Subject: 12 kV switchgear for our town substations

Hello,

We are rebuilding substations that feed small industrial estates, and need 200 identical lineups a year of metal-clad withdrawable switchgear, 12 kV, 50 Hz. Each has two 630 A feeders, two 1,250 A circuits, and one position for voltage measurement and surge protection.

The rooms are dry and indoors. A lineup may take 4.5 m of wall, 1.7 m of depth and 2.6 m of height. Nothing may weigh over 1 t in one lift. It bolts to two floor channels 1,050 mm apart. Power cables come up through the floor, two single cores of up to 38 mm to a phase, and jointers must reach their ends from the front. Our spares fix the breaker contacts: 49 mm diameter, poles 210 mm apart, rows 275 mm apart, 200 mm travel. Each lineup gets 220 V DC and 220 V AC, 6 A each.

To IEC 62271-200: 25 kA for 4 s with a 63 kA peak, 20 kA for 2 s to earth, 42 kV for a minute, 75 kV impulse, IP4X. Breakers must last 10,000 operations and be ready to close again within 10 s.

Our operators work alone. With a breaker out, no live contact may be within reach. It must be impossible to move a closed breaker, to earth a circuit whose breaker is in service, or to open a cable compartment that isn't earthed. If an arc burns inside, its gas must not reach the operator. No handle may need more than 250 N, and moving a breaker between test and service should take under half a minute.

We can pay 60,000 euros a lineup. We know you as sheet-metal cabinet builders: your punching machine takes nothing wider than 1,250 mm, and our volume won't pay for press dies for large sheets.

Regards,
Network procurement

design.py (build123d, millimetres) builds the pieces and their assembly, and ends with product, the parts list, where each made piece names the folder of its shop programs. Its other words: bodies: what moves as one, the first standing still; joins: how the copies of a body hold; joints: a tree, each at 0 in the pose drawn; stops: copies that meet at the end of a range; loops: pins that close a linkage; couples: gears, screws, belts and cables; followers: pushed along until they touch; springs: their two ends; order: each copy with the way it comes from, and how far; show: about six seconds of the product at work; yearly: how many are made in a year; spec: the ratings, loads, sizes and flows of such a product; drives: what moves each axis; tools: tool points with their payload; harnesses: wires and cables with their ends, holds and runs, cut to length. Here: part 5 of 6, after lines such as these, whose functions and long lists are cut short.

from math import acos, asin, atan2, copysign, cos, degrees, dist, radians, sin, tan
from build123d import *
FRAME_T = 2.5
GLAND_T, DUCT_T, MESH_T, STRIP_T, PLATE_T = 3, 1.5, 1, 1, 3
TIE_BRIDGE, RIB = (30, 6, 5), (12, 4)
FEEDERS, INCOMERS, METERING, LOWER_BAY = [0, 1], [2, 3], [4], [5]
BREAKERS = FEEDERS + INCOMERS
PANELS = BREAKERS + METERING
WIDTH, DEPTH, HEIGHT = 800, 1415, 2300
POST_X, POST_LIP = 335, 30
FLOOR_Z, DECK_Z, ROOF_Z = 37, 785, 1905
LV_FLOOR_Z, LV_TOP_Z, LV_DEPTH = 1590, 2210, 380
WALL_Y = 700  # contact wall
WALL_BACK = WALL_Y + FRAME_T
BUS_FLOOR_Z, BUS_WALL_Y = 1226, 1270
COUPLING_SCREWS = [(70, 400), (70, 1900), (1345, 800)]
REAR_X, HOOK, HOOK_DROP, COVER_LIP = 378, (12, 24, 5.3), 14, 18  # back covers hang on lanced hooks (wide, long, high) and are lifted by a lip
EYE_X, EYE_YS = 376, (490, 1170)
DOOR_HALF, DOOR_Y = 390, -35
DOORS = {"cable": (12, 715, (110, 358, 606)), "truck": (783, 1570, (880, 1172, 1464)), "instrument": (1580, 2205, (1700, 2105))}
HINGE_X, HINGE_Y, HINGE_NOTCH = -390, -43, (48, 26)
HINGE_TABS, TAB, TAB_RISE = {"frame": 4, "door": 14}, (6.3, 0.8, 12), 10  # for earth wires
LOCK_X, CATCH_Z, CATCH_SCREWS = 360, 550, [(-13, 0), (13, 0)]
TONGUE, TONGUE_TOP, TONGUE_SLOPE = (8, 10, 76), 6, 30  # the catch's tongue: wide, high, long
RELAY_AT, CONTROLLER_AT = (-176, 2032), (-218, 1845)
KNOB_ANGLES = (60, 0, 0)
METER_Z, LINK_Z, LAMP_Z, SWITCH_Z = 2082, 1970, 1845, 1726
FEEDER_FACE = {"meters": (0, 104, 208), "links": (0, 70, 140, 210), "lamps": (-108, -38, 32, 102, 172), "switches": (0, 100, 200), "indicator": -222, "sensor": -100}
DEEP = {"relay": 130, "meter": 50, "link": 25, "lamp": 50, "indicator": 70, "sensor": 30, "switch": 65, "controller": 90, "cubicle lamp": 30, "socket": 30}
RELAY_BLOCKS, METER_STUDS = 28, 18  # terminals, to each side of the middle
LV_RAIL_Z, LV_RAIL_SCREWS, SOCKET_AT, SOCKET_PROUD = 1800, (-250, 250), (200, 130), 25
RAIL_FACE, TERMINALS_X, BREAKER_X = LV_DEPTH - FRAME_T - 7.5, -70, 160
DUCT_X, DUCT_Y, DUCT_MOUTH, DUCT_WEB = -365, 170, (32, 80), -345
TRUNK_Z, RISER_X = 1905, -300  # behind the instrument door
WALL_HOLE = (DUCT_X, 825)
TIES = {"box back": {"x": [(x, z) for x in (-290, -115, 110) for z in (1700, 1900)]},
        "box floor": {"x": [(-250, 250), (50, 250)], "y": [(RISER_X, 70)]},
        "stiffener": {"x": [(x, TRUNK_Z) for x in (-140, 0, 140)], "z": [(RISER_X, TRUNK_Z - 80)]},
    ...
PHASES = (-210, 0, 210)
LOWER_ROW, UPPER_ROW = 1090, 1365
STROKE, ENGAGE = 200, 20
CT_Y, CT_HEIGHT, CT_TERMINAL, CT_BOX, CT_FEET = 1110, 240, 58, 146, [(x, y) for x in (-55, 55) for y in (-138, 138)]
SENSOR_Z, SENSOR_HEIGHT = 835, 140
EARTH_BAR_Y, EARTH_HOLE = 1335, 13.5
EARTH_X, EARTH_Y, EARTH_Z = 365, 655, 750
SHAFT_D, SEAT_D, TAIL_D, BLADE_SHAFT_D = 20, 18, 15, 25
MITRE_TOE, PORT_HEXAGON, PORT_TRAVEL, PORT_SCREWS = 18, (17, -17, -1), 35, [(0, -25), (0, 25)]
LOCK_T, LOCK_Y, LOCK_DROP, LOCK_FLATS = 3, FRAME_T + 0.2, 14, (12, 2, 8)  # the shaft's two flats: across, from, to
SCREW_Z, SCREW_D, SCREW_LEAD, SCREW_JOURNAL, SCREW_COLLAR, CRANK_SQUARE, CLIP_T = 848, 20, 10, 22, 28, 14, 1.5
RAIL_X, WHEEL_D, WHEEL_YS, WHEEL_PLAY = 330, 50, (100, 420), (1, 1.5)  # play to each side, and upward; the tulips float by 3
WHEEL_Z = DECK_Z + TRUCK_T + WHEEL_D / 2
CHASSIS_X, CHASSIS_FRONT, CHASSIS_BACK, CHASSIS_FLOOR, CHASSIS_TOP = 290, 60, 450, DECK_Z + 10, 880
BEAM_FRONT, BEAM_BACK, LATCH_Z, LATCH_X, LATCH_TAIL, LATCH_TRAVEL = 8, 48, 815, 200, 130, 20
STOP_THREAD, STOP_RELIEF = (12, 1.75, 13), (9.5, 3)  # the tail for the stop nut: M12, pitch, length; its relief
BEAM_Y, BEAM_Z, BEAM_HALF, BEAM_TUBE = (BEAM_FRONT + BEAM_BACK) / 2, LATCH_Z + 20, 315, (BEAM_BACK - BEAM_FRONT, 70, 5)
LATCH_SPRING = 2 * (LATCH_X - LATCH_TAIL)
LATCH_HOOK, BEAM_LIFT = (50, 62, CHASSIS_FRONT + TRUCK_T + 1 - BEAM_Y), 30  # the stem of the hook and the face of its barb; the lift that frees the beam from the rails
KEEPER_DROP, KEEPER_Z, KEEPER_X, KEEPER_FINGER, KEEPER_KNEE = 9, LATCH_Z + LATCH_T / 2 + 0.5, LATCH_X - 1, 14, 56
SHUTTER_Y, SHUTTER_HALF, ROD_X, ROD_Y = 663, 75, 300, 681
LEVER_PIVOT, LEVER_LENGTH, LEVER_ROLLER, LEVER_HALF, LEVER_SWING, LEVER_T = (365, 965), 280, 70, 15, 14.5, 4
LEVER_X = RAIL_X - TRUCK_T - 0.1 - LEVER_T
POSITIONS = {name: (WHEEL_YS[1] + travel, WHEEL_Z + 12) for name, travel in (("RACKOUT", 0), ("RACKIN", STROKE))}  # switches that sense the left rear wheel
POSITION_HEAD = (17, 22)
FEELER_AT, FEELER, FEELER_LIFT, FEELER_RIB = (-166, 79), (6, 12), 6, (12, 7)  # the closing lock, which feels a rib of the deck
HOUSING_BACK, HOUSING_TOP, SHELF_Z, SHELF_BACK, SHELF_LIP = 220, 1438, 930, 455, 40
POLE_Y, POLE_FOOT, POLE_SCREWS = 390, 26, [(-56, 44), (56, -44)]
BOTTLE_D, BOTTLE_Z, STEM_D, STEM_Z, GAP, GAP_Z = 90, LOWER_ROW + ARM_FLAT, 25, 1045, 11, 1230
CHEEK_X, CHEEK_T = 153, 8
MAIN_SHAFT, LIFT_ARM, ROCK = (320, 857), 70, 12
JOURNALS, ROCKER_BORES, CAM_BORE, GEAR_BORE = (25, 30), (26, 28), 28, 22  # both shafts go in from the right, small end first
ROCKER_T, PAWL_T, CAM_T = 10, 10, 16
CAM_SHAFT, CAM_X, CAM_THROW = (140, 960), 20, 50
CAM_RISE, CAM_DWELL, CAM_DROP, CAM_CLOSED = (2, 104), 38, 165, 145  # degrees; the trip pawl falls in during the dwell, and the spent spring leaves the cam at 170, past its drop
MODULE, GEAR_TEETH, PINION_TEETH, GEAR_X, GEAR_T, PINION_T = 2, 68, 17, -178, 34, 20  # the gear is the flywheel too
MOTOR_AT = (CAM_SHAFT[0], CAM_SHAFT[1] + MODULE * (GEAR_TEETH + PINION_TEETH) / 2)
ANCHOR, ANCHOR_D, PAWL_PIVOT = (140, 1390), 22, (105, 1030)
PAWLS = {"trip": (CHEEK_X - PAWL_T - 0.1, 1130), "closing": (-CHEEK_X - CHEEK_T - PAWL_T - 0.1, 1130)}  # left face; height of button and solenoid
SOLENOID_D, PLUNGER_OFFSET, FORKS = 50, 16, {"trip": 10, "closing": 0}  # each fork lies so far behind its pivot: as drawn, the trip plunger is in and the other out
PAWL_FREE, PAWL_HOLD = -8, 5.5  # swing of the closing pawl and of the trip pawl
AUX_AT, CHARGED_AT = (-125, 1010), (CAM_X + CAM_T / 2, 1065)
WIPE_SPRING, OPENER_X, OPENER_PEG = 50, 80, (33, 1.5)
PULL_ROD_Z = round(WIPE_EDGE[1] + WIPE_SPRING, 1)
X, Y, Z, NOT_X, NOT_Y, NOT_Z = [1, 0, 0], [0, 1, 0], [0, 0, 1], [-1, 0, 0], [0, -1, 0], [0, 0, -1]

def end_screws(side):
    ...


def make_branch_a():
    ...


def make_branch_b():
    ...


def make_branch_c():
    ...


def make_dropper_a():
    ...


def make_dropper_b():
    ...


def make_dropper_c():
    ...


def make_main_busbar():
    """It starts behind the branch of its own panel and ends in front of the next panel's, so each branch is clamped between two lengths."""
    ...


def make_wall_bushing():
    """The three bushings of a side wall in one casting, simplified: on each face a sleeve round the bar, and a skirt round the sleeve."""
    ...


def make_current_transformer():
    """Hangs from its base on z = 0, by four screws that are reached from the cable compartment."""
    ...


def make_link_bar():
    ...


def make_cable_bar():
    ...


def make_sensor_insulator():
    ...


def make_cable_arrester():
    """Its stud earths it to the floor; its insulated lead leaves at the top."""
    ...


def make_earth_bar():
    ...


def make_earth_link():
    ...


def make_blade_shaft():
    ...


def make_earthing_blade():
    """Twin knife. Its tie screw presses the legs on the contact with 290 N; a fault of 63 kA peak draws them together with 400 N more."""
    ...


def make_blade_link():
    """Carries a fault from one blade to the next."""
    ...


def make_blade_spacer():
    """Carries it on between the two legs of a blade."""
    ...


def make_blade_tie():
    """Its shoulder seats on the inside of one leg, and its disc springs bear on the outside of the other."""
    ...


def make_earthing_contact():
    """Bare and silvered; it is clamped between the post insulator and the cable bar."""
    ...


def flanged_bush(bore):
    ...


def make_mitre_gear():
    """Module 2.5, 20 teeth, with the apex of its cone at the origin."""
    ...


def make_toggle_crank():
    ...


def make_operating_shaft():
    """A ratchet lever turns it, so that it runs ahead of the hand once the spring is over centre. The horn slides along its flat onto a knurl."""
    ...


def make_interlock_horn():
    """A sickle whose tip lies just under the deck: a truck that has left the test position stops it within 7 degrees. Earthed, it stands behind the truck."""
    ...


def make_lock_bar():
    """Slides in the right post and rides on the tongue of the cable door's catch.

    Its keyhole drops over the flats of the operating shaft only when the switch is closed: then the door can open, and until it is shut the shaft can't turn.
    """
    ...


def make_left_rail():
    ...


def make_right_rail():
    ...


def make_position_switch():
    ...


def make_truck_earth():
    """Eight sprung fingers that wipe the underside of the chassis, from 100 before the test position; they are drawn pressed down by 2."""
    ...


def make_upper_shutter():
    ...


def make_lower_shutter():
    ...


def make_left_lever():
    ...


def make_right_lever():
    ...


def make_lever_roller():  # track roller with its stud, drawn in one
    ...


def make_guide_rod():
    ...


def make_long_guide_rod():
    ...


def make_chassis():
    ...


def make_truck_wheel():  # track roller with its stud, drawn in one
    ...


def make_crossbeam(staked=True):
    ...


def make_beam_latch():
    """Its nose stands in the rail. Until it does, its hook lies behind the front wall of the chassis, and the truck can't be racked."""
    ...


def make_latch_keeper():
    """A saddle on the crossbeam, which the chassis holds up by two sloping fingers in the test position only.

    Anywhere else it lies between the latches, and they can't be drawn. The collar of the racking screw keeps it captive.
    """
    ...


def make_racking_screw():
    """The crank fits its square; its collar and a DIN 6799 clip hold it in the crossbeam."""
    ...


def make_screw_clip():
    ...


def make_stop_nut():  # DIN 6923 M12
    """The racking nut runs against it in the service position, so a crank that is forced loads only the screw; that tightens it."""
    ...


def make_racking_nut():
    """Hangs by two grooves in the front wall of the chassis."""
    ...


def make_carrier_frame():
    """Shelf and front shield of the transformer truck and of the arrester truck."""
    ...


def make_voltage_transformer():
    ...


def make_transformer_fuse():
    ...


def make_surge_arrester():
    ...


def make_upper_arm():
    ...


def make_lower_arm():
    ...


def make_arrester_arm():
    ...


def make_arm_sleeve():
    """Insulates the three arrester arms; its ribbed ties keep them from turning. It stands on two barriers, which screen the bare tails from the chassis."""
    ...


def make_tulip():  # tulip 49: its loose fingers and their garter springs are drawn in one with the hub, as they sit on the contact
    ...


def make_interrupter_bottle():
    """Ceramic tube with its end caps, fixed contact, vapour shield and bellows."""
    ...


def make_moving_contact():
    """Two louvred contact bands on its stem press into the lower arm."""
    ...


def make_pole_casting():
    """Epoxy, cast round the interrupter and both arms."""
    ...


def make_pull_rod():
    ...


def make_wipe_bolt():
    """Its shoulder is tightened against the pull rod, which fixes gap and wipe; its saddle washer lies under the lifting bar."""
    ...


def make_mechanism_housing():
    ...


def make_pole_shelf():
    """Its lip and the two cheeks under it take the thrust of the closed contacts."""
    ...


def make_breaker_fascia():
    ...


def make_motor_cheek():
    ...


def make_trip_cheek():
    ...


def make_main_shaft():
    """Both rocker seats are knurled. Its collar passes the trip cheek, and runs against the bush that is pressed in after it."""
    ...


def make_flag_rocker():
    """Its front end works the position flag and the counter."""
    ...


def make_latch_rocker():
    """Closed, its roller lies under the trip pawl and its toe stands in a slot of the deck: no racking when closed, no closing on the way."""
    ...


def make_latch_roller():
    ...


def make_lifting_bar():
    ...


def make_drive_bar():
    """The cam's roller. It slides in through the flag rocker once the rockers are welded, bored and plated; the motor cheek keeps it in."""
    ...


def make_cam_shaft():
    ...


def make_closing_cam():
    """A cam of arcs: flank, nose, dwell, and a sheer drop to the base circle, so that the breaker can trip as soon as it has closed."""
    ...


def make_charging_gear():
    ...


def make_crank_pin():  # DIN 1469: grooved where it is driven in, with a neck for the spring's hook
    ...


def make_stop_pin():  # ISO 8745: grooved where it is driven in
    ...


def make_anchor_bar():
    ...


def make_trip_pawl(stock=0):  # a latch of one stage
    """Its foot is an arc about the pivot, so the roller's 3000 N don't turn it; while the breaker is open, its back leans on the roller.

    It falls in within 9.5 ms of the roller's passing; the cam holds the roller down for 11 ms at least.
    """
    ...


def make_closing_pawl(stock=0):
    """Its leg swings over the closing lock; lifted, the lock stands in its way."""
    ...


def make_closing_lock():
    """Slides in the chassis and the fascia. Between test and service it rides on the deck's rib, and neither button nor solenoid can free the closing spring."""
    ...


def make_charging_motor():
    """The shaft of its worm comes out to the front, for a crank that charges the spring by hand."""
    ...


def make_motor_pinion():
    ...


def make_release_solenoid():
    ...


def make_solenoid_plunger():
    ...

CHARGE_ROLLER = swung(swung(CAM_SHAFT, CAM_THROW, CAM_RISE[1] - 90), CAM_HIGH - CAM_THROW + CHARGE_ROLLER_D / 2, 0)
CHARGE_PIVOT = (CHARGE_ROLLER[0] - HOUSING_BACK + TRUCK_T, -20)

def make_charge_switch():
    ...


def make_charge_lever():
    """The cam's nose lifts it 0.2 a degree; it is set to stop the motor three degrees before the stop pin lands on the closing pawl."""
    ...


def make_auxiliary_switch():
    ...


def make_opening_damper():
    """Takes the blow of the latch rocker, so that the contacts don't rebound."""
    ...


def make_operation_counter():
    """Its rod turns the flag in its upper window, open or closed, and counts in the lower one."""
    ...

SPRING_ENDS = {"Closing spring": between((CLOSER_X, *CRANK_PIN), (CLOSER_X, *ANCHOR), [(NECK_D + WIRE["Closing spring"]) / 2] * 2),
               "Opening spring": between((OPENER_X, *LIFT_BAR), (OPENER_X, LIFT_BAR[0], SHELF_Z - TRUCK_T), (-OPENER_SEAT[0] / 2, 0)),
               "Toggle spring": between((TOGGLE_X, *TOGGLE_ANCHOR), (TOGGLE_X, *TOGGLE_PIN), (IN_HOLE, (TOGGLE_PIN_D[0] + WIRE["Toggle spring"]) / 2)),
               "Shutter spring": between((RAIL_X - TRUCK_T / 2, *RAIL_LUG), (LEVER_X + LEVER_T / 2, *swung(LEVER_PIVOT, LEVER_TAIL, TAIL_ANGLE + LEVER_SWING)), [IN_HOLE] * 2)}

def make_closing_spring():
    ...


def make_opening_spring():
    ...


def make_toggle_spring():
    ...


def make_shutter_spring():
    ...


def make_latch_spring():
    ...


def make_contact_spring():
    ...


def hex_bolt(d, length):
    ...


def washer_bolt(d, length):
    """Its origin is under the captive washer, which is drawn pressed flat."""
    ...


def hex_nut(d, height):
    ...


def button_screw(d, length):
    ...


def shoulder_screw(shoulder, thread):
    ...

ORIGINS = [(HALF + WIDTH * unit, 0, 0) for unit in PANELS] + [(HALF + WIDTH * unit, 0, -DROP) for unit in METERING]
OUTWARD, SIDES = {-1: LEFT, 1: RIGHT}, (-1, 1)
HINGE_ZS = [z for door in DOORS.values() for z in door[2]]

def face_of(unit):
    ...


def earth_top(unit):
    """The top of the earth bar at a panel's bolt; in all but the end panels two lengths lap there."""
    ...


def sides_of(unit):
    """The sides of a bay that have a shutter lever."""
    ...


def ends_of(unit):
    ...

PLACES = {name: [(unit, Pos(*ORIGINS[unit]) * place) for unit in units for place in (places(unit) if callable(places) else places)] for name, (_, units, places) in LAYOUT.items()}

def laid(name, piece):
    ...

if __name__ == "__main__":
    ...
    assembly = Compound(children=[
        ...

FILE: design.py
        *laid("Branch A", make_branch_a()),  # Branch A
        *laid("Branch B", make_branch_b()),  # Branch B
        *laid("Branch C", make_branch_c()),  # Branch C
        *laid("Dropper A", make_dropper_a()),  # Dropper A
        *laid("Dropper B", make_dropper_b()),  # Dropper B
        *laid("Dropper C", make_dropper_c()),  # Dropper C
        *laid("Main busbar", make_main_busbar()),  # Main busbar
        *laid("Busbar bolt", washer_bolt(16, 55)),  # Busbar bolt
        *laid("Busbar nut", hex_nut(16, 14.8)),  # Busbar nut
        *laid("Wall bushing", make_wall_bushing()),  # Wall bushing
        *laid("Bushing screw", hex_bolt(6, 20)),  # Bushing screw
        *laid("Current transformer", make_current_transformer()),  # Current transformer
        *laid("Link bar", make_link_bar()),  # Link bar
        *laid("Cable bar", make_cable_bar()),  # Cable bar
        *laid("Terminal bolt", washer_bolt(12, 30)),  # Terminal bolt
        *laid("Sensor insulator", make_sensor_insulator()),  # Sensor insulator
        *laid("Earthing contact", make_earthing_contact()),  # Earthing contact
        *laid("Insulator bolt", washer_bolt(12, 60)),  # Insulator bolt
        *laid("Cable arrester", make_cable_arrester()),  # Cable arrester
        *laid("Earth bar", make_earth_bar()),  # Earth bar
        *laid("Earth link", make_earth_link()),  # Earth link
        *laid("Earth screw", washer_bolt(12, 45)),  # Earth screw
        *laid("Earth nut", hex_nut(12, 10)),  # Earth nut
        *laid("Blade shaft", make_blade_shaft()),  # Blade shaft
        *laid("Earthing blade", make_earthing_blade()),  # Earthing blade
        *laid("Blade link", make_blade_link()),  # Blade link
        *laid("Blade spacer", make_blade_spacer()),  # Blade spacer
        *laid("Blade tie", make_blade_tie()),  # Blade tie
        *laid("Blade shaft bush", flanged_bush(SHAFT_D)),  # Blade shaft bush
        *laid("Mitre gear", make_mitre_gear()),  # Mitre gear
        *laid("Toggle crank", make_toggle_crank()),  # Toggle crank
        *laid("Operating shaft", make_operating_shaft()),  # Operating shaft
        *laid("Interlock horn", make_interlock_horn()),  # Interlock horn
        *laid("Lock bar", make_lock_bar()),  # Lock bar
        *laid("Left rail", make_left_rail()),  # Left rail
        *laid("Right rail", make_right_rail()),  # Right rail
        *laid("Position switch", make_position_switch()),  # Position switch
        *laid("Truck earth", make_truck_earth()),  # Truck earth
        *laid("Upper shutter", make_upper_shutter()),  # Upper shutter
        *laid("Lower shutter", make_lower_shutter()),  # Lower shutter
        *laid("Guide rod", make_guide_rod()),  # Guide rod
        *laid("Long guide rod", make_long_guide_rod()),  # Long guide rod
        *laid("Left lever", make_left_lever()),  # Left lever
        *laid("Right lever", make_right_lever()),  # Right lever
        *laid("Lever pivot", shoulder_screw(LEVER_T + 0.2, 4)),  # Lever pivot
        *laid("Lever roller", make_lever_roller()),  # Lever roller
        *laid("Chassis", make_chassis()),  # Chassis
        *laid("Truck wheel", make_truck_wheel()),  # Truck wheel
        *laid("Crossbeam", make_crossbeam()),  # Crossbeam
        *laid("Beam latch", make_beam_latch()),  # Beam latch
        *laid("Latch keeper", make_latch_keeper()),  # Latch keeper
        *laid("Racking screw", make_racking_screw()),  # Racking screw
        *laid("Screw clip", make_screw_clip()),  # Screw clip
        *laid("Stop nut", make_stop_nut()),  # Stop nut
        *laid("Racking nut", make_racking_nut()),  # Racking nut
        *laid("Carrier frame", make_carrier_frame()),  # Carrier frame
        *laid("Voltage transformer", make_voltage_transformer()),  # Voltage transformer
        *laid("Transformer fuse", make_transformer_fuse()),  # Transformer fuse
        *laid("Surge arrester", make_surge_arrester()),  # Surge arrester
        *laid("Tulip", make_tulip()),  # Tulip
        *laid("Upper arm", make_upper_arm()),  # Upper arm
        *laid("Lower arm", make_lower_arm()),  # Lower arm
        *laid("Arrester arm", make_arrester_arm()),  # Arrester arm
        *laid("Arm sleeve", make_arm_sleeve()),  # Arm sleeve
        *laid("Pole casting", make_pole_casting()),  # Pole casting
        *laid("Pole screw", washer_bolt(8, 35)),  # Pole screw
        *laid("Interrupter bottle", make_interrupter_bottle()),  # Interrupter bottle
        *laid("Moving contact", make_moving_contact()),  # Moving contact
        *laid("Pull rod", make_pull_rod()),  # Pull rod
        *laid("Wipe bolt", make_wipe_bolt()),  # Wipe bolt
        *laid("Mechanism housing", make_mechanism_housing()),  # Mechanism housing
        *laid("Pole shelf", make_pole_shelf()),  # Pole shelf
        *laid("Breaker fascia", make_breaker_fascia()),  # Breaker fascia
        *laid("Fascia screw", button_screw(6, 8)),  # Fascia screw
        *laid("Motor cheek", make_motor_cheek()),  # Motor cheek
        *laid("Trip cheek", make_trip_cheek()),  # Trip cheek
        *laid("Mechanism bush", flanged_bush(JOURNALS[0])),  # Mechanism bush
        *laid("Large bush", flanged_bush(JOURNALS[1])),  # Large bush
        *laid("Main shaft", make_main_shaft()),  # Main shaft
        *laid("Flag rocker", make_flag_rocker()),  # Flag rocker
        *laid("Latch rocker", make_latch_rocker()),  # Latch rocker
        *laid("Latch roller", make_latch_roller()),  # Latch roller
        *laid("Lifting bar", make_lifting_bar()),  # Lifting bar
        *laid("Drive bar", make_drive_bar()),  # Drive bar
        *laid("Cam shaft", make_cam_shaft()),  # Cam shaft
        *laid("Closing cam", make_closing_cam()),  # Closing cam
        *laid("Charging gear", make_charging_gear()),  # Charging gear
        *laid("Crank pin", make_crank_pin()),  # Crank pin
        *laid("Stop pin", make_stop_pin()),  # Stop pin
        *laid("Anchor bar", make_anchor_bar()),  # Anchor bar

        *laid("Trip pawl", make_trip_pawl()),  # Trip pawl
        *laid("Closing pawl", make_closing_pawl()),  # Closing pawl
        *laid("Closing lock", make_closing_lock()),  # Closing lock
        *laid("Pawl pivot", shoulder_screw(10.2, CHEEK_T)),  # Pawl pivot
        *laid("Charging motor", make_charging_motor()),  # Charging motor
        *laid("Motor pinion", make_motor_pinion()),  # Motor pinion
        *laid("Release solenoid", make_release_solenoid()),  # Release solenoid
        *laid("Solenoid plunger", make_solenoid_plunger()),  # Solenoid plunger
        *laid("Auxiliary switch", make_auxiliary_switch()),  # Auxiliary switch
        *laid("Charge switch", make_charge_switch()),  # Charge switch
        *laid("Charge lever", make_charge_lever()),  # Charge lever
        *laid("Opening damper", make_opening_damper()),  # Opening damper
        *laid("Operation counter", make_operation_counter()),  # Operation counter
        *laid("Closing spring", make_closing_spring()),  # Closing spring
        *laid("Opening spring", make_opening_spring()),  # Opening spring
        *laid("Toggle spring", make_toggle_spring()),  # Toggle spring
        *laid("Shutter spring", make_shutter_spring()),  # Shutter spring
        *laid("Latch spring", make_latch_spring()),  # Latch spring
        *laid("Contact spring", make_contact_spring()),  # Contact spring
    ])


# Bodies, joints and order of assembly, unit by unit

RACK_TURNS = 360 * STROKE / SCREW_LEAD
STROKES = {"trip": [-11, 0], "closing": [0, 15]}
PULLS = {"trip": 150, "closing": 130}
bodies = {"frame": []}
joins, joints, stops, loops, couples, followers, springs, drives = [], [], [], [], [], [], [], []


def copies(unit, *names):
    return [f"{name}-{k}" for name in names for k, (owner, _) in enumerate(PLACES[name], 1) if owner == unit]


def point(unit, *local):
    return [a + b for a, b in zip(ORIGINS[unit], local)]


def put(names, way=None, travel=40, **more):
    return [{"put": names, **({"from": way, "travel": travel} if way else {}), **more}] if names else []


def put_sides(names, travel=30, inward=False):
    """The first half from the left and the second from the right, or both from the middle."""
    half = len(names) // 2
    return put(names[:half], X if inward else NOT_X, travel) + put(names[half:], NOT_X if inward else X, travel)


def group(name, steps, way=None, travel=40, **more):
    return [{"group": name, "steps": steps}] + put([f"@{name}"], way, travel, **more)


def join(names, other, how):
    joins.extend([name, other, how] for name in names)


def joint(unit, name, kind, on, members, at, axis, span=None, **more):
    """A body, and the joint of the same name that moves it."""
    name = f"{name} {unit + 1}"
    bodies[name] = members
    joints.append({"name": name, "type": kind, "on": on, "moves": name, "at": point(unit, *at), "axis": axis, **({"range": span} if span else {}), **more})
    return name


def hook(unit, name, first, second):
    start, end = SPRING_ENDS[name]
    springs.append({"copy": copies(unit, name)[0], "from": [first, point(unit, *start)], "to": [second, point(unit, *end)]})


def switch_row(unit):
    """The switches of an instrument door from the left, and their knobs."""
    return [copies(unit, outer)[:1] + copies(unit, middle) + copies(unit, outer)[1:] for outer, middle in (("Cam switch", "Control switch"), ("Switch knob", "Control knob"))]


def door(unit, name):
    """Hangs a door; gives the steps that fit it."""
    def of(*names):
        return copies(unit, *names)

    def own(piece):
        return [copy for copy, z in zip(of(piece), HINGE_ZS) if z in DOORS[name][2]]

    index = list(DOORS).index(name)
    (leaf,) = of(*[("Cable door", "Arrester door"), ("Truck door", "Transformer door"), ("Feeder door", "Incomer door", "Metering door")][index])
    glass, mesh = of("Window glass")[index:index + 1], of("Window mesh")[index:index + 1]
    switches, knobs = switch_row(unit) if name == "instrument" else ([], [])
    stuck = of("Title plate", "Mimic strip", "Mimic plate") + of("Warning sign")[:1] if name == "truck" else []
    clipped = [of("Cubicle lamp") + (copies(*LOWER_BAY, "Racking port") if unit in METERING else []), of("Racking port"),
               of("Protection relay", "Meter case", "Trip link", "Amber lamp", "Green lamp", "Red lamp", "Selector", "Live indicator", "Humidity sensor", "Heater controller") + switches][index]
    faces, stiffener = (of("Relay display"), of("Door stiffener")) if name == "instrument" else ([], [])
    catch = of("Door catch") if name == "cable" else []
    join(glass + mesh + stuck, leaf, "glue")
    join(clipped, leaf, "snap")
    join(stiffener, leaf, "weld")
    free = {f"{name} door lock {'abc'[k]} {unit + 1}": 90 for k in range(len(DOORS[name][2]))} | ({f"earthing {unit + 1}": 90} if catch else {})
    body = joint(unit, f"{name} door", "hinge", "frame", [*own("Hinge door leaf"), leaf, *stiffener, *glass, *mesh, *stuck, *clipped, *faces, *catch],
                 (HINGE_X, HINGE_Y, DOORS[name][2][0]), NOT_Z, [0, 110], after=free)
    for k, (knob, switch, x, angle) in enumerate(zip(knobs, switches, FEEDER_FACE["switches"], KNOB_ANGLES)):
        joint(unit, f"switch {'abc'[k]}", "hinge", body, [knob], (x, DOOR_Y, SWITCH_Z), Y, [-60 - angle, 60 - angle], holds_by=[switch, knob])
    steps = group(body, put([leaf]) + put(stiffener + glass, Y) + put(mesh, Y) + [s for copy in stuck for s in put([copy], NOT_Y, 10)] + put(clipped + faces + knobs, NOT_Y, 160)
                  + put(own("Hinge door leaf") + own("Hinge frame leaf"), path=[[0, -6, 0], [-70, 0, 0]]), NOT_Y, 160)
    for k, (fastener, z) in enumerate(zip(own("Door fastener"), DOORS[name][2])):
        joint(unit, f"{name} door lock {'abc'[k]}", "hinge", body, [fastener], (LOCK_X, DOOR_Y, z), Y)
        steps += put([fastener], NOT_Y, 60, turn={"at": point(unit, LOCK_X, DOOR_Y, z), "axis": Y, "angle": 90})
    slope = tan(radians(TONGUE_SLOPE))
    return steps + put(catch, path=[[0, -4.2, 0], [0, -80, 80 * slope]])


def breaker(unit, truck):
    """Mechanism and poles of a breaker; gives what stands still on the truck, and the steps."""
    def of(*names):
        return copies(unit, *names)

    housing, shelf, gear, cam, cam_shaft, main_shaft, drive_bar, lifting_bar, anchor = of(
        "Mechanism housing", "Pole shelf", "Charging gear", "Closing cam", "Cam shaft", "Main shaft", "Drive bar", "Lifting bar", "Anchor bar")
    cheeks, rockers, bushes = of("Motor cheek", "Trip cheek"), of("Flag rocker", "Latch rocker"), of("Mechanism bush", "Large bush")
    join(cheeks, housing, "weld")  # MIG fillets, as are the next two
    join(cheeks, shelf, "weld")
    join(rockers, lifting_bar, "weld")
    join(rockers, main_shaft, "press")  # on knurls
    join(bushes[:2] + [anchor], cheeks[0], "press")
    join(bushes[2:], cheeks[1], "press")
    join([gear, cam], cam_shaft, "press")  # on knurls with a flat
    join(of("Crank pin", "Stop pin"), gear, "press")
    release = joint(unit, "closing pawl", "hinge", truck, of("Closing pawl"), (-CHEEK_X - CHEEK_T - 5, *PAWL_PIVOT), X, [PAWL_FREE, 0])
    charging = joint(unit, "cam shaft", "hinge", truck, [cam_shaft, cam, gear, *of("Crank pin", "Stop pin")], (0, *CAM_SHAFT), NOT_X, after={release: PAWL_FREE})
    motor = joint(unit, "charging motor", "hinge", truck, of("Motor pinion"), (-CHEEK_X, *MOTOR_AT), X)
    rocker = joint(unit, "main shaft", "hinge", truck, [main_shaft, drive_bar, lifting_bar, *rockers, *of("Latch roller")], (0, *MAIN_SHAFT), X, [0, ROCK])
    trip = joint(unit, "trip pawl", "hinge", truck, of("Trip pawl"), (CHEEK_X - 5, *PAWL_PIVOT), X, [0, PAWL_HOLD], after={release: PAWL_FREE, charging: CAM_CLOSED})
    for lever_joint, solenoid, plunger, (name, (x, z)) in zip((trip, release), of("Release solenoid"), of("Solenoid plunger"), PAWLS.items()):
        core = joint(unit, f"{name} plunger", "slide", truck, [plunger], (x - PLUNGER_OFFSET, HOUSING_BACK - 50, z), Y, STROKES[name])
        loops.append({"between": [lever_joint, core], "type": "slot", "at": point(unit, x + PAWL_T / 2, PAWL_PIVOT[0] + FORKS[name], z), "axis": X, "along": Z})
        torque = PULLS[name] * (z - PAWL_PIVOT[1]) / 1000
        drives.append({"joint": lever_joint, "by": [solenoid, plunger], "rated": torque, "peak": 1.5 * torque, "speed": 300, "brake": False})
    couples.append({"follows": motor, "drive": charging, "ratio": GEAR_TEETH / PINION_TEETH, "between": of("Motor pinion", "Charging gear")})  # the pinion freewheels while closing
    drives.append({"joint": charging, "by": of("Charging motor", "Motor pinion"), "rated": 90, "peak": 180, "speed": 24, "brake": False})
    followers.append({"joint": rocker, "between": [drive_bar, cam], "toward": -1})  # past the cam's drop, the trip pawl holds it closed by the roller
    feeling = joint(unit, "charge lever", "hinge", truck, of("Charge lever"), (CHARGED_AT[0], CHARGE_ROLLER[0], CHARGED_AT[1] + CHARGE_PIVOT[1]), X, [-2, 2])
    followers.append({"joint": feeling, "between": [*of("Charge lever"), cam], "toward": -1})
    lock = joint(unit, "closing lock", "slide", truck, of("Closing lock"), (*FEELER_AT, CHASSIS_FLOOR), Z, [0, FEELER_LIFT])
    followers.append({"joint": lock, "between": of("Closing lock", "Deck"), "toward": -1})
    hook(unit, "Closing spring", charging, truck)
    hook(unit, "Opening spring", rocker, truck)
    steps = (put([housing]) + put(cheeks, NOT_Y, 300) + put([shelf], path=[[0, 0, 10], [0, 240, 0]]) + put(bushes[:2], X, 30) + put(bushes[3:], NOT_X, 30)
             + put(of("Auxiliary switch", "Charge switch", "Charge lever"), NOT_Y, 170)
             + put(of("Charging motor", "Motor pinion"), path=[[60, 0, 0], [0, -130, 0]]) + put(of("Release solenoid", "Solenoid plunger"), NOT_Y, 170)
             + put(of("Trip pawl", "Closing pawl"), path=[[0, 0, -18], [0, -70, 0]]) + put(of("Pawl pivot"), NOT_X, 30)
             + group(rocker, put([lifting_bar]) + put_sides(rockers, 120) + put([drive_bar], NOT_X, 300) + put(of("Latch roller"), X, 20), NOT_Z, 160)
             + put([main_shaft], X, 470) + put(bushes[2:3], X, 30) + put(of("Opening damper"), Z) + put(of("Operation counter"), path=[[10, 0, 0], [0, -80, 0]])
             + group(f"charging gear {unit + 1}", put([gear]) + put(of("Crank pin"), NOT_X) + put(of("Stop pin"), X), NOT_Z, 240)
             + put([cam], NOT_Y, 150) + put([cam_shaft], X, 510) + put([anchor], X, 560) + put(of("Closing spring"), NOT_Y, 120))
    for k, x in enumerate(PHASES):
        bottle, contact, upper, lower, casting, rod, bolt, wipe = (of(name)[k] for name in (
            "Interrupter bottle", "Moving contact", "Upper arm", "Lower arm", "Pole casting", "Pull rod", "Wipe bolt", "Contact spring"))
        joins.extend([casting, insert, "overmould"] for insert in (bottle, upper, lower))
        pole = joint(unit, f"contact {'abc'[k]}", "slide", truck, [contact, rod, bolt], (x, POLE_Y, BOTTLE_Z), Z, [0, GAP])
        followers.append({"joint": pole, "between": [bolt, lifting_bar], "toward": 1})
        springs.append({"copy": wipe, "from": [rocker, point(unit, x, POLE_Y, PULL_ROD_Z - WIPE_SPRING)], "to": [pole, point(unit, x, POLE_Y, PULL_ROD_Z)]})
        steps += group(pole, put([bottle, contact]) + put([upper], Z) + put([lower], NOT_Z, 110) + put([casting], in_place="poured") + put([rod], NOT_Z, 140), Z, 60)
    steps += put(of("Pole screw"), Z, 40) + put(of("Contact spring", "Opening spring"), Y, 90) + put(of("Wipe bolt"), NOT_Z, 120) + put(of("Breaker fascia"), NOT_Y, 70) + put_sides(of("Fascia screw"))
    return [housing, shelf, anchor, *cheeks, *bushes, *of("Charging motor", "Release solenoid", "Auxiliary switch", "Charge switch", "Pawl pivot", "Interrupter bottle",
                                                        "Upper arm", "Lower arm", "Pole casting", "Pole screw", "Breaker fascia", "Fascia screw", "Opening damper", "Operation counter")], steps


def truck(unit):
    """A truck with its racking drive, and the shutters that it works; gives the steps that build and load it."""
    def of(*names):
        return copies(unit, *names)

    panel, name = (METERING[0], "cable") if unit in LOWER_BAY else (unit, "truck")
    free = {f"{name} door lock {k} {panel + 1}": 90 for k in "abc"} | {f"{name} door {panel + 1}": 110} | {f"{hand} latch {unit + 1}": LATCH_TRAVEL for hand in ("left", "right")}
    beam = joint(unit, "withdraw", "slide", "frame", of("Crossbeam", "Latch spring"), (0, BEAM_FRONT, WHEEL_Z), NOT_Y, [0, 700], after=free, comes_out=True)
    left, right = ([joint(unit, f"{hand} latch", "slide", beam, [latch], (side * LATCH_X, BEAM_FRONT, LATCH_Z), [-side, 0, 0], [0, LATCH_TRAVEL]), point(unit, side * LATCH_SPRING / 2, BEAM_Y, LATCH_Z)]
                   for hand, side, latch in zip(("left", "right"), SIDES, of("Beam latch")))
    springs.append({"copy": of("Latch spring")[0], "from": left, "to": right})
    keeper = joint(unit, "latch keeper", "slide", beam, of("Latch keeper"), (0, BEAM_Y, BEAM_Z), NOT_Z, [0, KEEPER_DROP])
    followers.append({"joint": keeper, "between": of("Latch keeper", "Chassis"), "toward": 1})
    crank = joint(unit, "crank", "hinge", beam, of("Racking screw", "Screw clip", "Stop nut"), (0, BEAM_FRONT, SCREW_Z), Y, [0, RACK_TURNS])
    rack = joint(unit, "truck", "slide", beam, of("Chassis", "Racking nut", "Truck wheel", "Tulip"), (0, WHEEL_YS[0], WHEEL_Z), Y, [0, STROKE])
    couples.append({"follows": rack, "drive": crank, "ratio": SCREW_LEAD / 360, "between": of("Racking nut", "Racking screw"), "left": True, "starts": 2})
    stops.append({"joint": crank, "at": RACK_TURNS, "between": of("Racking nut", "Stop nut")})
    for side in sides_of(unit):
        hand, row = ("Left", "Upper") if side < 0 else ("Right", "Lower")
        roller = of("Lever roller")[0 if side < 0 else -1]
        arm = joint(unit, f"{hand.lower()} lever", "hinge", "frame", [*of(f"{hand} lever"), roller], (side * LEVER_X, *LEVER_PIVOT), [-side, 0, 0], [0, 2 * LEVER_SWING])
        blind = joint(unit, f"{row.lower()} shutter", "slide", "frame", of(f"{row} shutter"), (side * ROD_X, ROD_Y, LOWER_ROW), [0, 0, -side], [0, 2 * LEVER_LENGTH * sin(radians(LEVER_SWING))])
        followers.append({"joint": arm, "between": [roller, *of("Chassis")], "toward": -1})
        stops.append({"joint": arm, "at": 0, "between": of(f"{hand} lever", f"{hand} rail")})
        followers.append({"joint": blind, "between": of(f"{row} shutter", f"{hand} lever"), "toward": side})
    hook(unit, "Shutter spring", "frame", arm)
    if unit in BREAKERS:
        load, steps = breaker(unit, rack)
    else:
        load = of("Carrier frame", "Voltage transformer", "Transformer fuse", "Surge arrester", "Arrester arm", "Arm sleeve")
        joins.extend([sleeve, rod, "glue"] for sleeve, rod in zip(of("Arm sleeve"), of("Arrester arm")))
        steps = put(of("Carrier frame")) + put(of("Voltage transformer", "Surge arrester"), Z) + put(of("Arrester arm"), Z) + put(of("Transformer fuse", "Arm sleeve"), Y, 350)
    bodies[rack] += load
    steps = put(of("Chassis")) + put(of("Racking nut", "Closing lock"), Z, 60) + group(f"truck load {unit + 1}", steps + put(of("Tulip"), Y, 90), Z, 230) + put_sides(of("Truck wheel"))
    latching = put(of("Latch spring"), X, 400) + put_sides(of("Beam latch"), 310) + put(of("Latch keeper"), Z, 70)
    round_the_truck = [[0, STOP_THREAD[2] + 0.5, 0], [PHASES[0] / 2, 0, -32], [0, 125, 0], [0, 0, 44], [0, 85, 0], [0, 0, 370], [-206, 0, 0], [0, -600, 0]]
    return (group(rack, steps, NOT_Y, 650) + group(beam, put(of("Crossbeam")) + latching, path=[[0, 0, BEAM_LIFT], [0, -140, 0]])
            + put(of("Racking screw"), NOT_Y, 320, lead=-SCREW_LEAD, at=point(unit, 0, 0, SCREW_Z)) + put(of("Screw clip"), Z, 50) + put(of("Stop nut"), path=round_the_truck))


def bay(unit):
    """Steps that fit the shutters of a bay."""
    def of(*names):
        return copies(unit, *names)

    steps = put(of("Lower shutter"), path=[[0, -60, 0], [0, 0, 90], [0, -660, 0]]) + put(of("Upper shutter"), path=[[0, -60, 0], [0, 0, 1050]])
    for side, arm, roller, pivot in zip(sides_of(unit), of("Left lever", "Right lever"), of("Lever roller"), of("Lever pivot")):
        steps += put([arm], [-side, 0, 0]) + put([roller, pivot], [-side, 0, 0], 20)
    return steps + put(of("Shutter spring"), NOT_X)


def earthing_switch(unit):
    """Gives the steps on the contact wall, and those in the panel."""
    def of(*names):
        return copies(unit, *names)

    axle, rod, crank, horn, bar, wall, deck_sheet = of("Blade shaft", "Operating shaft", "Toggle crank", "Interlock horn", "Lock bar", "Contact wall", "Deck")
    driven, driver = of("Mitre gear")
    blades, links, spacers, bushes = of("Earthing blade"), of("Blade link"), of("Blade spacer"), of("Blade shaft bush")
    in_turn = [s for k, (blade, spacer) in enumerate(zip(blades, spacers))
               for s in group(f"earthing blade {'abc'[k]} {unit + 1}", put([blade]) + put([spacer], Y), X, 620) + put(links[k:k + 1], X, 620)]
    join(blades + links + spacers, axle, "solder")  # silver brazed
    join([driven, crank], axle, "press")  # on knurls with a flat
    join([driver, horn], rod, "press")  # on flats; the horn on a knurl too
    join(bushes, wall, "press")
    handle = joint(unit, "earthing", "hinge", "frame", [rod, driver, horn], (EARTH_X, 0, EARTH_Z), Y, [0, 90])
    knives = joint(unit, "earthing blades", "hinge", "frame", [axle, driven, crank, *blades, *links, *spacers, *of("Blade tie")], (0, EARTH_Y, EARTH_Z), X, [0, 90])
    lock = joint(unit, "lock bar", "slide", "frame", [bar], (EARTH_X, FRAME_T, EARTH_Z), NOT_Z, [0, LOCK_DROP])
    joint(unit, "port slide", "slide", "frame", of("Port slide"), (EARTH_X, -20, EARTH_Z), X, [0, PORT_TRAVEL])
    couples.append({"follows": knives, "drive": handle, "ratio": 1, "between": [driven, driver]})
    followers.append({"joint": lock, "between": [bar, *of("Door catch")], "toward": 1})
    stops.extend({"joint": handle, "at": end, "between": [horn, deck_sheet]} for end in (0, 90))
    hook(unit, "Toggle spring", "frame", knives)
    on_wall = (group(knives, put([axle]) + in_turn + put(of("Blade tie"), X, 60), NOT_Z, 80) + put_sides(bushes, 50) + put([crank], NOT_X) + put([driven], X)
               + put([driver], X, 70))
    in_panel = put([horn], path=[[0, 0, -200], [-150, 0, 0], [0, -500, 0]]) + put([rod], NOT_Y, 740) + put(of("Toggle spring"), NOT_Z) + put(of("Earthing port", "Port slide"), NOT_Y)
    return on_wall, in_panel


def panel(unit):
    """Steps that build a panel's frame and its fixed primary circuit."""
    def of(*names):
        return copies(unit, *names)

    def eyes(side):
        own = [k for k, end in enumerate(end for end in ends_of(unit) for _ in EYE_YS) if end == side]
        doubler = of("Eye doubler")[side > 0]
        join([doubler], of("Left side", "Right side")[side > 0], "weld")
        return put([doubler], NOT_Z, 20) + put([of("Lifting eye")[k] for k in own], Z)

    on_wall, in_panel = earthing_switch(unit) if unit in BREAKERS else ([], [])
    wall = (put(of("Contact wall", "Metering wall")) + on_wall + put(of("Contact block"), Y, 60) + put(of("Contact box screw", "Sensor insulator"), Y, 25)
            + put(of("Fixed contact"), NOT_Y, 230) + put(of("Branch A", "Branch B", "Branch C", "Dropper A", "Dropper B", "Dropper C", "Link bar"), Y, 60) + put(of("Contact bolt"), Y, 60))
    rails = of("Left rail", "Right rail")
    low_rails, low_earth = (copies(*LOWER_BAY, "Left rail", "Right rail"), copies(*LOWER_BAY, "Truck earth")) if unit in METERING else ([], [])
    join(rails + of("Wire duct", "Apron baffle"), *of("Deck", "Metering deck"), "weld")
    join(low_rails + of("Earth nut"), *of("Floor", "Metering floor"), "weld")
    box = put(of("Instrument box")) + put(of("DIN rail"), NOT_Y) + put(of("DIN rail screw"), NOT_Y) + put(of("Control socket"), NOT_Z)
    base = put(of("Floor", "Metering floor")) + put(of("Earth nut"), NOT_Z) + put(low_rails + low_earth, Z)
    shelf = put(of("Deck", "Metering deck")) + put(of("Apron baffle"), Y) + put(rails + of("Truck earth"), Z) + put(of("Position switch"), NOT_X, 80)
    steps = (put(of("Left side")) + eyes(-1) + group(f"floor {unit + 1}", base, X, 80) + group(f"deck {unit + 1}", shelf, X, 820)
             + group(f"contact wall {unit + 1}", wall, path=[[0, 50, 0], [820, 0, 0]]) + put(of("Wire duct"), Z) + group(f"instrument box {unit + 1}", box, path=[[0, 0, 10], [80, 0, 0]]))
    if unit in BREAKERS:
        steps += (group(f"partition {unit + 1}", put(of("Busbar partition")) + put(of("Current transformer"), NOT_Z), X, 820)
                  + put(of("Terminal bolt")[:3], NOT_Z) + put(of("Cable bar"), NOT_Z, 300) + put(of("Terminal bolt")[3:], NOT_Z) + put(of("Earthing contact"), X, 60) + put(of("Insulator bolt"), Y, 70))
    steps += group(f"right side {unit + 1}", put(of("Right side")) + eyes(1) + put(of("Lock bar"), path=[[0, 0, 200], [0, 40, 0]]) + put(of("Wall bushing"), NOT_X, 110)
                   + put(of("Bushing screw"), NOT_X), X, 110) + put_sides(of("Frame rivet"), 15) + in_panel
    for truck_bay in [unit] + (LOWER_BAY if unit in METERING else []):
        steps += bay(truck_bay)
    join(of("Terminal strip", "Control breaker"), *of("DIN rail"), "snap")
    join(of("Control socket"), *of("Instrument box"), "snap")
    joins.extend([seal, *of("Gland plate"), "glue"] for seal in of("Cable seal"))
    return (steps + put(of("Guide rod", "Long guide rod"), Z, 1900) + put(of("Gland plate"), Z) + put(of("Cable seal"), path=[[0, 0, 5], [0, 90, 0]])
            + put(of("Gland plate screw", "Cable arrester"), path=[[0, 0, 40], [0, 500, 0]]) + put(of("Heater"), path=[[0, 0, 40], [0, -400, 0]]))


def closing_up(unit):
    """Steps that load a panel's trucks and put on its doors and covers."""
    def of(*names):
        return copies(unit, *names)

    join(of("Header strip"), *of("Header hood"), "glue")
    steps = [s for truck_bay in [unit] + (LOWER_BAY if unit in METERING else []) for s in truck(truck_bay)]
    steps += put(of("Terminal strip", "Control breaker"), NOT_Y) + [s for name in DOORS for s in door(unit, name)]
    for cover in of("Lower back cover", "Upper back cover", "Metering back cover"):
        steps += put([cover], path=[[0, 0, HOOK_DROP], [0, 60, 0]])
    flaps = of("Breaker flap", "Left breaker flap", "Right breaker flap", "Busbar flap", "Left busbar flap", "Cable flap", "Metering flap")
    steps += (put(flaps + of("Header hood"), Z, 80) + put(of("Back cover screw") + of("Shear screw")[-1:], Y, 20)
              + put(of("Flap screw", "Hood screw") + of("Shear screw")[:-1], Z, 20) + put(of("Header strip"), NOT_Y))
    screws = iter(of("End cover screw"))
    for side in ends_of(unit):
        hand, way, stuck = "Left" if side < 0 else "Right", [side, 0, 0], of("Warning sign")[1:] * (side < 0)
        join(stuck, *of(f"{hand} rear cover"), "glue")
        steps += put(of(f"{hand} front cover", f"{hand} rear cover"), way) + put([next(screws) for _ in end_screws(side)] + stuck, way)
    return steps


order = []
for unit in PANELS:
    order += group(f"panel {unit + 1}", panel(unit), X, 700)
    for screw, (y, _) in zip(copies(unit, "Coupling screw"), COUPLING_SCREWS):
        order += put([screw], path=[[90, 0, 0], [0, -120 if y < WALL_Y else 120, 0]])
    order += put(copies(unit, "Main busbar", "Earth bar", "Earth link"), X, WIDTH)
for unit in PANELS:
    order += put(copies(unit, "Busbar bolt"), Y, 60) + put(copies(unit, "Busbar nut"), path=[[0, -40, 0], [-70, 0, 0], [0, 0, 500]])
    order += put(copies(unit, "Earth screw"), Z, 50) + closing_up(unit)

SHOWN_CLOSING, SHOWN_OPENED = FEEDERS[0], INCOMERS[0]


def move(seconds, *settings):
    return {"move": {f"{name} {unit + 1}": value for unit, values in settings for name, value in values.items()}, "seconds": seconds}


def unlocked(*doors):
    return {f"{name} door lock {k}": 90 for name in doors for k, _ in zip("abc", DOORS[name][2])}


show = [move(0.4, (SHOWN_CLOSING, unlocked("truck")), (SHOWN_OPENED, unlocked(*DOORS) | {"port slide": PORT_TRAVEL})),
        move(0.6, (SHOWN_OPENED, {"earthing": 90})),
        move(1.2, (SHOWN_CLOSING, {"truck door": 110}), (SHOWN_OPENED, {f"{name} door": 110 for name in DOORS})),
        move(1.6, (SHOWN_CLOSING, {"crank": RACK_TURNS}), (SHOWN_OPENED, {"left latch": LATCH_TRAVEL, "right latch": LATCH_TRAVEL})),
        move(0.3, (SHOWN_CLOSING, {"switch b": 60, "closing pawl": PAWL_FREE})),
        move(0.5, (SHOWN_CLOSING, {"cam shaft": CAM_CLOSED})),
        move(1.4, (SHOWN_CLOSING, {"trip pawl": PAWL_HOLD, "switch b": 0}), (SHOWN_OPENED, {"withdraw": 300}))]

# Wiring. Each string lists the nets at the pins of one device, or of one group of rail terminals.

FEEDER_NETS = {"field": "IA IB IC IN SA SB SC PE L1 N1 HEAT PLUS RACKOUT RACKIN", "bus": "DCP DCN L N UA UB UC UN", "truck": "PLUS MINUS CLOSE TRIP MOTOR CHARGED OPEN CLOSED PE",
               "breaker": ["DCP DCN L N", "PLUS MINUS L1 N1"], "indicator": "SA SB SC PE PLUS MINUS", "light": "L1 N1",
               "relay": ["IA IA2 IB IB2 IC IC2 UA UB UC UN", "PLUS MINUS PE REMOTE CLOSED OUT1 OUT2 OUT3 ALARM TEST RACKOUT RACKIN ON CLOSE"],
               "meters": ["IA2 IN", "IB2 IN", "IC2 IN"], "links": ["OUT1 TRIP", "OUT2 TRIP", "OUT3 ON", "PLUS TEST"],
               "lamps": [f"{net} MINUS" for net in ("PLUS", "ALARM", "CHARGED", "OPEN", "CLOSED")], "switches": ["PLUS LOCAL REMOTE", "LOCAL ON TRIP", "PLUS MOTOR"]}
METERING_NETS = {"field": "PE LIGHT N H1 H2", "bus": FEEDER_NETS["bus"], "truck": "VA VB VC UN PE",
                 "breaker": ["VA VB VC L", "UA UB UC L1"], "indicator": "UA UB UC UN SHOW N", "light": "LIGHT N",
                 "meters": ["UA UN", "UB UN", "UC UN"], "lamps": ["LIGHT N", "SHOW N", "L1 LIGHT", "L1 SHOW"]}
CORES = {("I",): ("2.5 mm2 flex yellow", 5), ("U", "V"): ("1.5 mm2 flex red", 0.5), ("PE",): ("2.5 mm2 flex green-yellow", 0), ("N",): ("1.5 mm2 flex blue", 1.5),
         ("",): ("1.5 mm2 flex grey", 1.5)}  # by the first letters of a net: its wire and its amps
LEADS = {"ferrule": 5, "lead": 0, "weld": 1, "ring": 11, "spade": 12, "heavy-duty": 60}  # the stiff length of each kind of end
TRUCK_EARTH = {"PE": ("150 mm2 flex green-yellow", 0)}
RAIL_GROUPS = {"field": -80, "bus": 30, "truck": 115}
FORK_XS, DROP_Y = range(-245, 176, 70), 45
CONDUIT_SLACK = 470  # a truck can stand on the service trolley with its plug in
BRIDGE_H, SPIRAL = TIE_BRIDGE[2], "white spiral"
DOOR_BACK, BOX_TIES, POST_WAY = DOOR_Y + FRAME_T, LV_DEPTH - FRAME_T - BRIDGE_H, (-POST_X - 7, POST_LIP - 8)
harnesses = []


def nets_of(unit):
    return METERING_NETS if unit in METERING else FEEDER_NETS


def moved(place, way, length):
    return [a + length * b for a, b in zip(place, way)]


class Harness:
    """Its places are those within its unit. Each net is wired from pin to pin, in the order in which the ends are made."""

    def __init__(self, unit, name, after, cores=CORES):
        self.unit, self.cores, self.places, self.pins = unit, cores, {}, {}
        self.ends, self.holds, self.runs, self.wires = {}, {}, [], []
        harnesses.append({"name": f"{name} {unit + 1}", "after": after, "ends": self.ends, "holds": self.holds, "runs": self.runs, "wires": self.wires})

    def end(self, copy, by, at, out, nets, spread=X, pitch=10, **more):
        """Ferrules, rings and contacts are crimped on after the wires are threaded."""
        name, nets = f"X{len(self.ends) + 1}", nets.split()
        pins = {str(k): point(self.unit, *moved(at, spread, pitch * (k - (len(nets) + 1) / 2))) for k in range(1, len(nets) + 1)}
        self.ends[name] = {"on": copy, "by": by, "at": point(self.unit, *at), "out": out, "fitted_in_place": by != "lead", **more}
        if len(nets) > 1 and by != "heavy-duty":
            self.ends[name]["pins"] = pins
        self.places[name] = moved(at, out, LEADS[by.split()[0]])
        for pin, net in zip(pins, nets):
            if net in self.pins:
                self.wires.append([net, self.pins[net], f"{name}.{pin}", *next(core for starts, core in self.cores.items() if net.startswith(starts))])
            self.pins[net] = f"{name}.{pin}"
        return name

    def hold(self, at, along, **how):
        name = f"H{len(self.holds) + 1}"
        self.holds[name], self.places[name] = {**how, "at": point(self.unit, *at), "along": along}, at
        return name

    def run(self, *way, cover="ties", slack=0, duct=None):
        """Ends, holds and the points between them. Without slack it is dressed by hand along these points."""
        held, via = [k for k, stop in enumerate(way) if isinstance(stop, str)], [way[0]]
        for first, last in zip(held, held[1:]):
            path = [self.places[way[first]], *way[first + 1:last], self.places[way[last]]]
            via += [round(sum(map(dist, path, path[1:])) + slack), *[point(self.unit, *p) for p in path[1:-1]], way[last]]
        self.runs.append({"via": via, "cover": cover, "dressed": not slack, **({"in": duct} if duct else {})})

    def terminals(self, name, side, onward=0, entry=0):
        """An end on the top (1) or the bottom (-1) of a group of rail terminals, in this panel or the next; and its x."""
        unit, x = self.unit + onward, TERMINALS_X + RAIL_GROUPS[name] + onward * WIDTH
        return self.end(*copies(unit, "Terminal strip"), "ferrule", (x, RAIL_FACE - 13 + entry, LV_RAIL_Z + side * 28), [0, 0, side], nets_of(unit)[name]), x

    def earth(self, z, leaf="door"):
        """A receptacle on the earthing tab of the hinge at that height."""
        y, out, row = (DOOR_Y + TAB_RISE, X, Z) if leaf == "door" else (0, Y, X)
        at = moved((HINGE_X + HINGE_TABS[leaf], y, z), out, TAB[2] / 2)
        return self.end(copies(self.unit, f"Hinge {leaf} leaf")[HINGE_ZS.index(z)], "spade 6.3", at, out, "PE", row=row)

    def bond(self, net):
        """Earths a star point, once."""
        self.wires.append([f"{net}>PE", self.pins[net], self.pins["PE"], *self.cores["PE",]])

    def earth_lug(self, out, mm2):
        """A tubular lug under the panel's bolt on the earth bar."""
        return self.end(*copies(self.unit, "Earth screw"), "ring M12", (0, EARTH_BAR_Y, earth_top(self.unit)), out, "PE", row=Z, mm2=mm2)


def door_devices(unit):
    """Copy, place, depth behind the door's face and nets of each device."""
    def of(*names):
        return copies(unit, *names)

    face, nets = face_of(unit), nets_of(unit)
    devices = [(relay, RELAY_AT[0] + side * RELAY_BLOCKS, RELAY_AT[1], DEEP["relay"] + 12, pins + " H1 H2" * (side < 0 and unit in FEEDERS))
               for relay in of("Protection relay") for side, pins in zip(SIDES, nets["relay"])]
    devices += [(copy, *CONTROLLER_AT, DEEP["controller"], "L1 N1 HEAT H1 H2") for copy in of("Heater controller")]
    devices += [(*of("Live indicator"), face["indicator"], SWITCH_Z, DEEP["indicator"], nets["indicator"]), (*of("Humidity sensor"), face["sensor"], SWITCH_Z, DEEP["sensor"], "H1 H2")]
    for row, names, z, deep in (("meters", of("Meter case"), METER_Z, DEEP["meter"]), ("links", of("Trip link"), LINK_Z, DEEP["link"]),
                                ("lamps", of("Amber lamp", "Green lamp", "Red lamp", "Selector"), LAMP_Z, DEEP["lamp"]), ("switches", switch_row(unit)[0], SWITCH_Z, DEEP["switch"])):
        devices += [(copy, x, z, deep, pins) for copy, x, pins in zip(names, face[row], nets.get(row, []))]
    return devices


def door_wiring(unit):
    """From the rail round the hinge to a trunk along the stiffener, with a drop to each device on the instrument door."""
    box, stiffener, supply = copies(unit, "Instrument box", "Door stiffener", "Control breaker")
    wires, radius, top = Harness(unit, "Door wiring", f"@instrument door {unit + 1}"), 9 if unit in BREAKERS else 6, TIES["box back"]["x"][1][1]
    back, level = BOX_TIES - radius, DOOR_BACK + DUCT_T + BRIDGE_H + radius
    ties = {x: wires.hold((x, back, z), NOT_X, tie=box) for x, z in TIES["box back"]["x"] if z == top}
    for name in RAIL_GROUPS:
        end, x = wires.terminals(name, 1)
        ties[x - 35] = wires.hold((x - 35, back, top), NOT_X)
        wires.run(end, (x, back, top), ties[x - 35])
        if name == ("truck" if unit in BREAKERS else "bus"):
            wires.bond("IN" if unit in BREAKERS else "UN")
    for side, nets in zip((1, -1), nets_of(unit)["breaker"]):
        y, z = RAIL_FACE - 25, LV_RAIL_Z + side * 44
        way = [(BREAKER_X, y, top)] if side > 0 else [(BREAKER_X, y, z - 35), (BREAKER_X + 65, y, z - 35), (BREAKER_X + 65, back, top)]
        wires.run(wires.end(supply, "ferrule", (BREAKER_X, y, z), [0, 0, side], nets, pitch=18), *way, ties[max(ties)])
    devices = door_devices(unit)
    forks = {x: wires.hold((x, level, TRUNK_Z), X) for x in FORK_XS if any(x < device[1] - 20 <= x + FORK_XS.step for device in devices)}
    trunk = forks | {x: wires.hold((x, level, z), X, tie=stiffener) for x, z in TIES["stiffener"]["x"] if min(forks) < x < max(forks)}
    (x, y), low, stud = TIES["box floor"]["y"][0], LV_FLOOR_Z + FRAME_T + BRIDGE_H + radius + 2, DOORS["instrument"][2][1]
    foot, head = wires.hold((x, y, low), NOT_Y, tie=box), wires.hold((x, level + 2, TIES["stiffener"]["z"][0][1]), Z, tie=stiffener)
    knee = wires.hold((x, level + 2, TRUNK_Z - 45), Z)
    wires.run(*[ties[place] for place in sorted(ties, reverse=True)], (x - 35, back, top), (x - 35, back - 60, top), (x, y + 100, low), foot, cover=SPIRAL)
    wires.run(foot, (x, 0, low + 60), head, cover=SPIRAL, slack=100)
    wires.run(head, knee, (x, level + 2, TRUNK_Z), *[trunk[place] for place in sorted(trunk)], cover=SPIRAL)
    wires.run(knee, (x, DOOR_Y + TAB_RISE, stud), wires.earth(stud))
    for copy, x, z, deep, nets in devices:
        at, y = (x, DOOR_Y + deep, z), max(DOOR_Y + deep + 30, DROP_Y)
        if z == METER_Z:
            drop = [(x, at[1] + 6, TRUNK_Z), wires.end(copy, "ring M5", at, NOT_Z, nets, pitch=2 * METER_STUDS, row=Y)]
        else:
            drop = [(x, y, TRUNK_Z), (x, y, z), wires.end(copy, "ferrule", at, Y, nets, Z if z in (LINK_Z, RELAY_AT[1]) else X)]
        wires.run(forks[max(place for place in forks if place < x - 20)], (x, level, TRUNK_Z), *drop)


def measuring_branch(wires, fork):
    """From the duct over the deck and through the contact wall, to the sensor insulators and the current transformers."""
    (deck_sheet, wall, partition), behind, entry = copies(wires.unit, "Deck", "Contact wall", "Busbar partition"), WALL_BACK + BRIDGE_H + 4, WALL_HOLE[1]
    split = wires.hold((DUCT_X, behind + 8, entry + 40), Z)
    over = [wires.hold((*place, DECK_Z + BRIDGE_H + 6), Y, tie=deck_sheet) for place in TIES["deck"]["y"]]
    across = [wires.hold((x, behind, z), X, tie=wall) for x, z in TIES["wall"]["x"]]
    up = [wires.hold((x, behind + 2, z), Z, tie=wall) for x, z in TIES["wall"]["z"]]
    under = [wires.hold((*place, BUS_FLOOR_Z - BRIDGE_H - 5), Y, tie=partition) for place in TIES["partition"]["y"]]
    rear = [wires.hold((x, BUS_WALL_Y + FRAME_T + BRIDGE_H + 5, z), X, tie=partition) for x, z in TIES["partition back"]["x"]]
    (_, y, z), low, ceiling = wires.places[rear[0]], wires.places[across[0]][2], wires.places[under[0]][2]
    wires.run(fork, (DUCT_X - 5, DUCT_Y, entry), (DUCT_X - 5, DUCT_Y + 60, entry), *over, (DUCT_X, WALL_Y - 40, entry), (DUCT_X, behind + 8, entry), split, cover="sleeve")
    wires.run(split, (DUCT_X, behind + 2, low), *across)
    wires.run(split, *up, (DUCT_X, behind + 2, ceiling), *under, (DUCT_X, y, ceiling), (DUCT_X, y, z), *rear)
    for tie, switch, (net, place) in zip(over, copies(wires.unit, "Position switch"), POSITIONS.items()):
        at = moved((7 - RAIL_X - POSITION_HEAD[1], *place), NOT_Y, POSITION_HEAD[0])
        wires.run(tie, moved(wires.places[tie], Y, 40), moved(at, NOT_Y, 30), wires.end(switch, "lead", at, NOT_Y, f"PLUS {net}", Z, 4))
    for k, (x, phase) in enumerate(zip(PHASES, "ABC")):
        sensor, transformer = (copies(wires.unit, name)[k] for name in ("Sensor insulator", "Current transformer"))
        wires.run(across[k], (x, behind, low), wires.end(sensor, "ferrule", (x, behind, SENSOR_Z + 31), Z, f"S{phase}"))
        wires.run(rear[k], (x, y, z), (x, y + 8, BUS_FLOOR_Z - 34), wires.end(transformer, "ferrule", (x, CT_Y + CT_BOX, BUS_FLOOR_Z - 34), Y, f"I{phase} IN"))
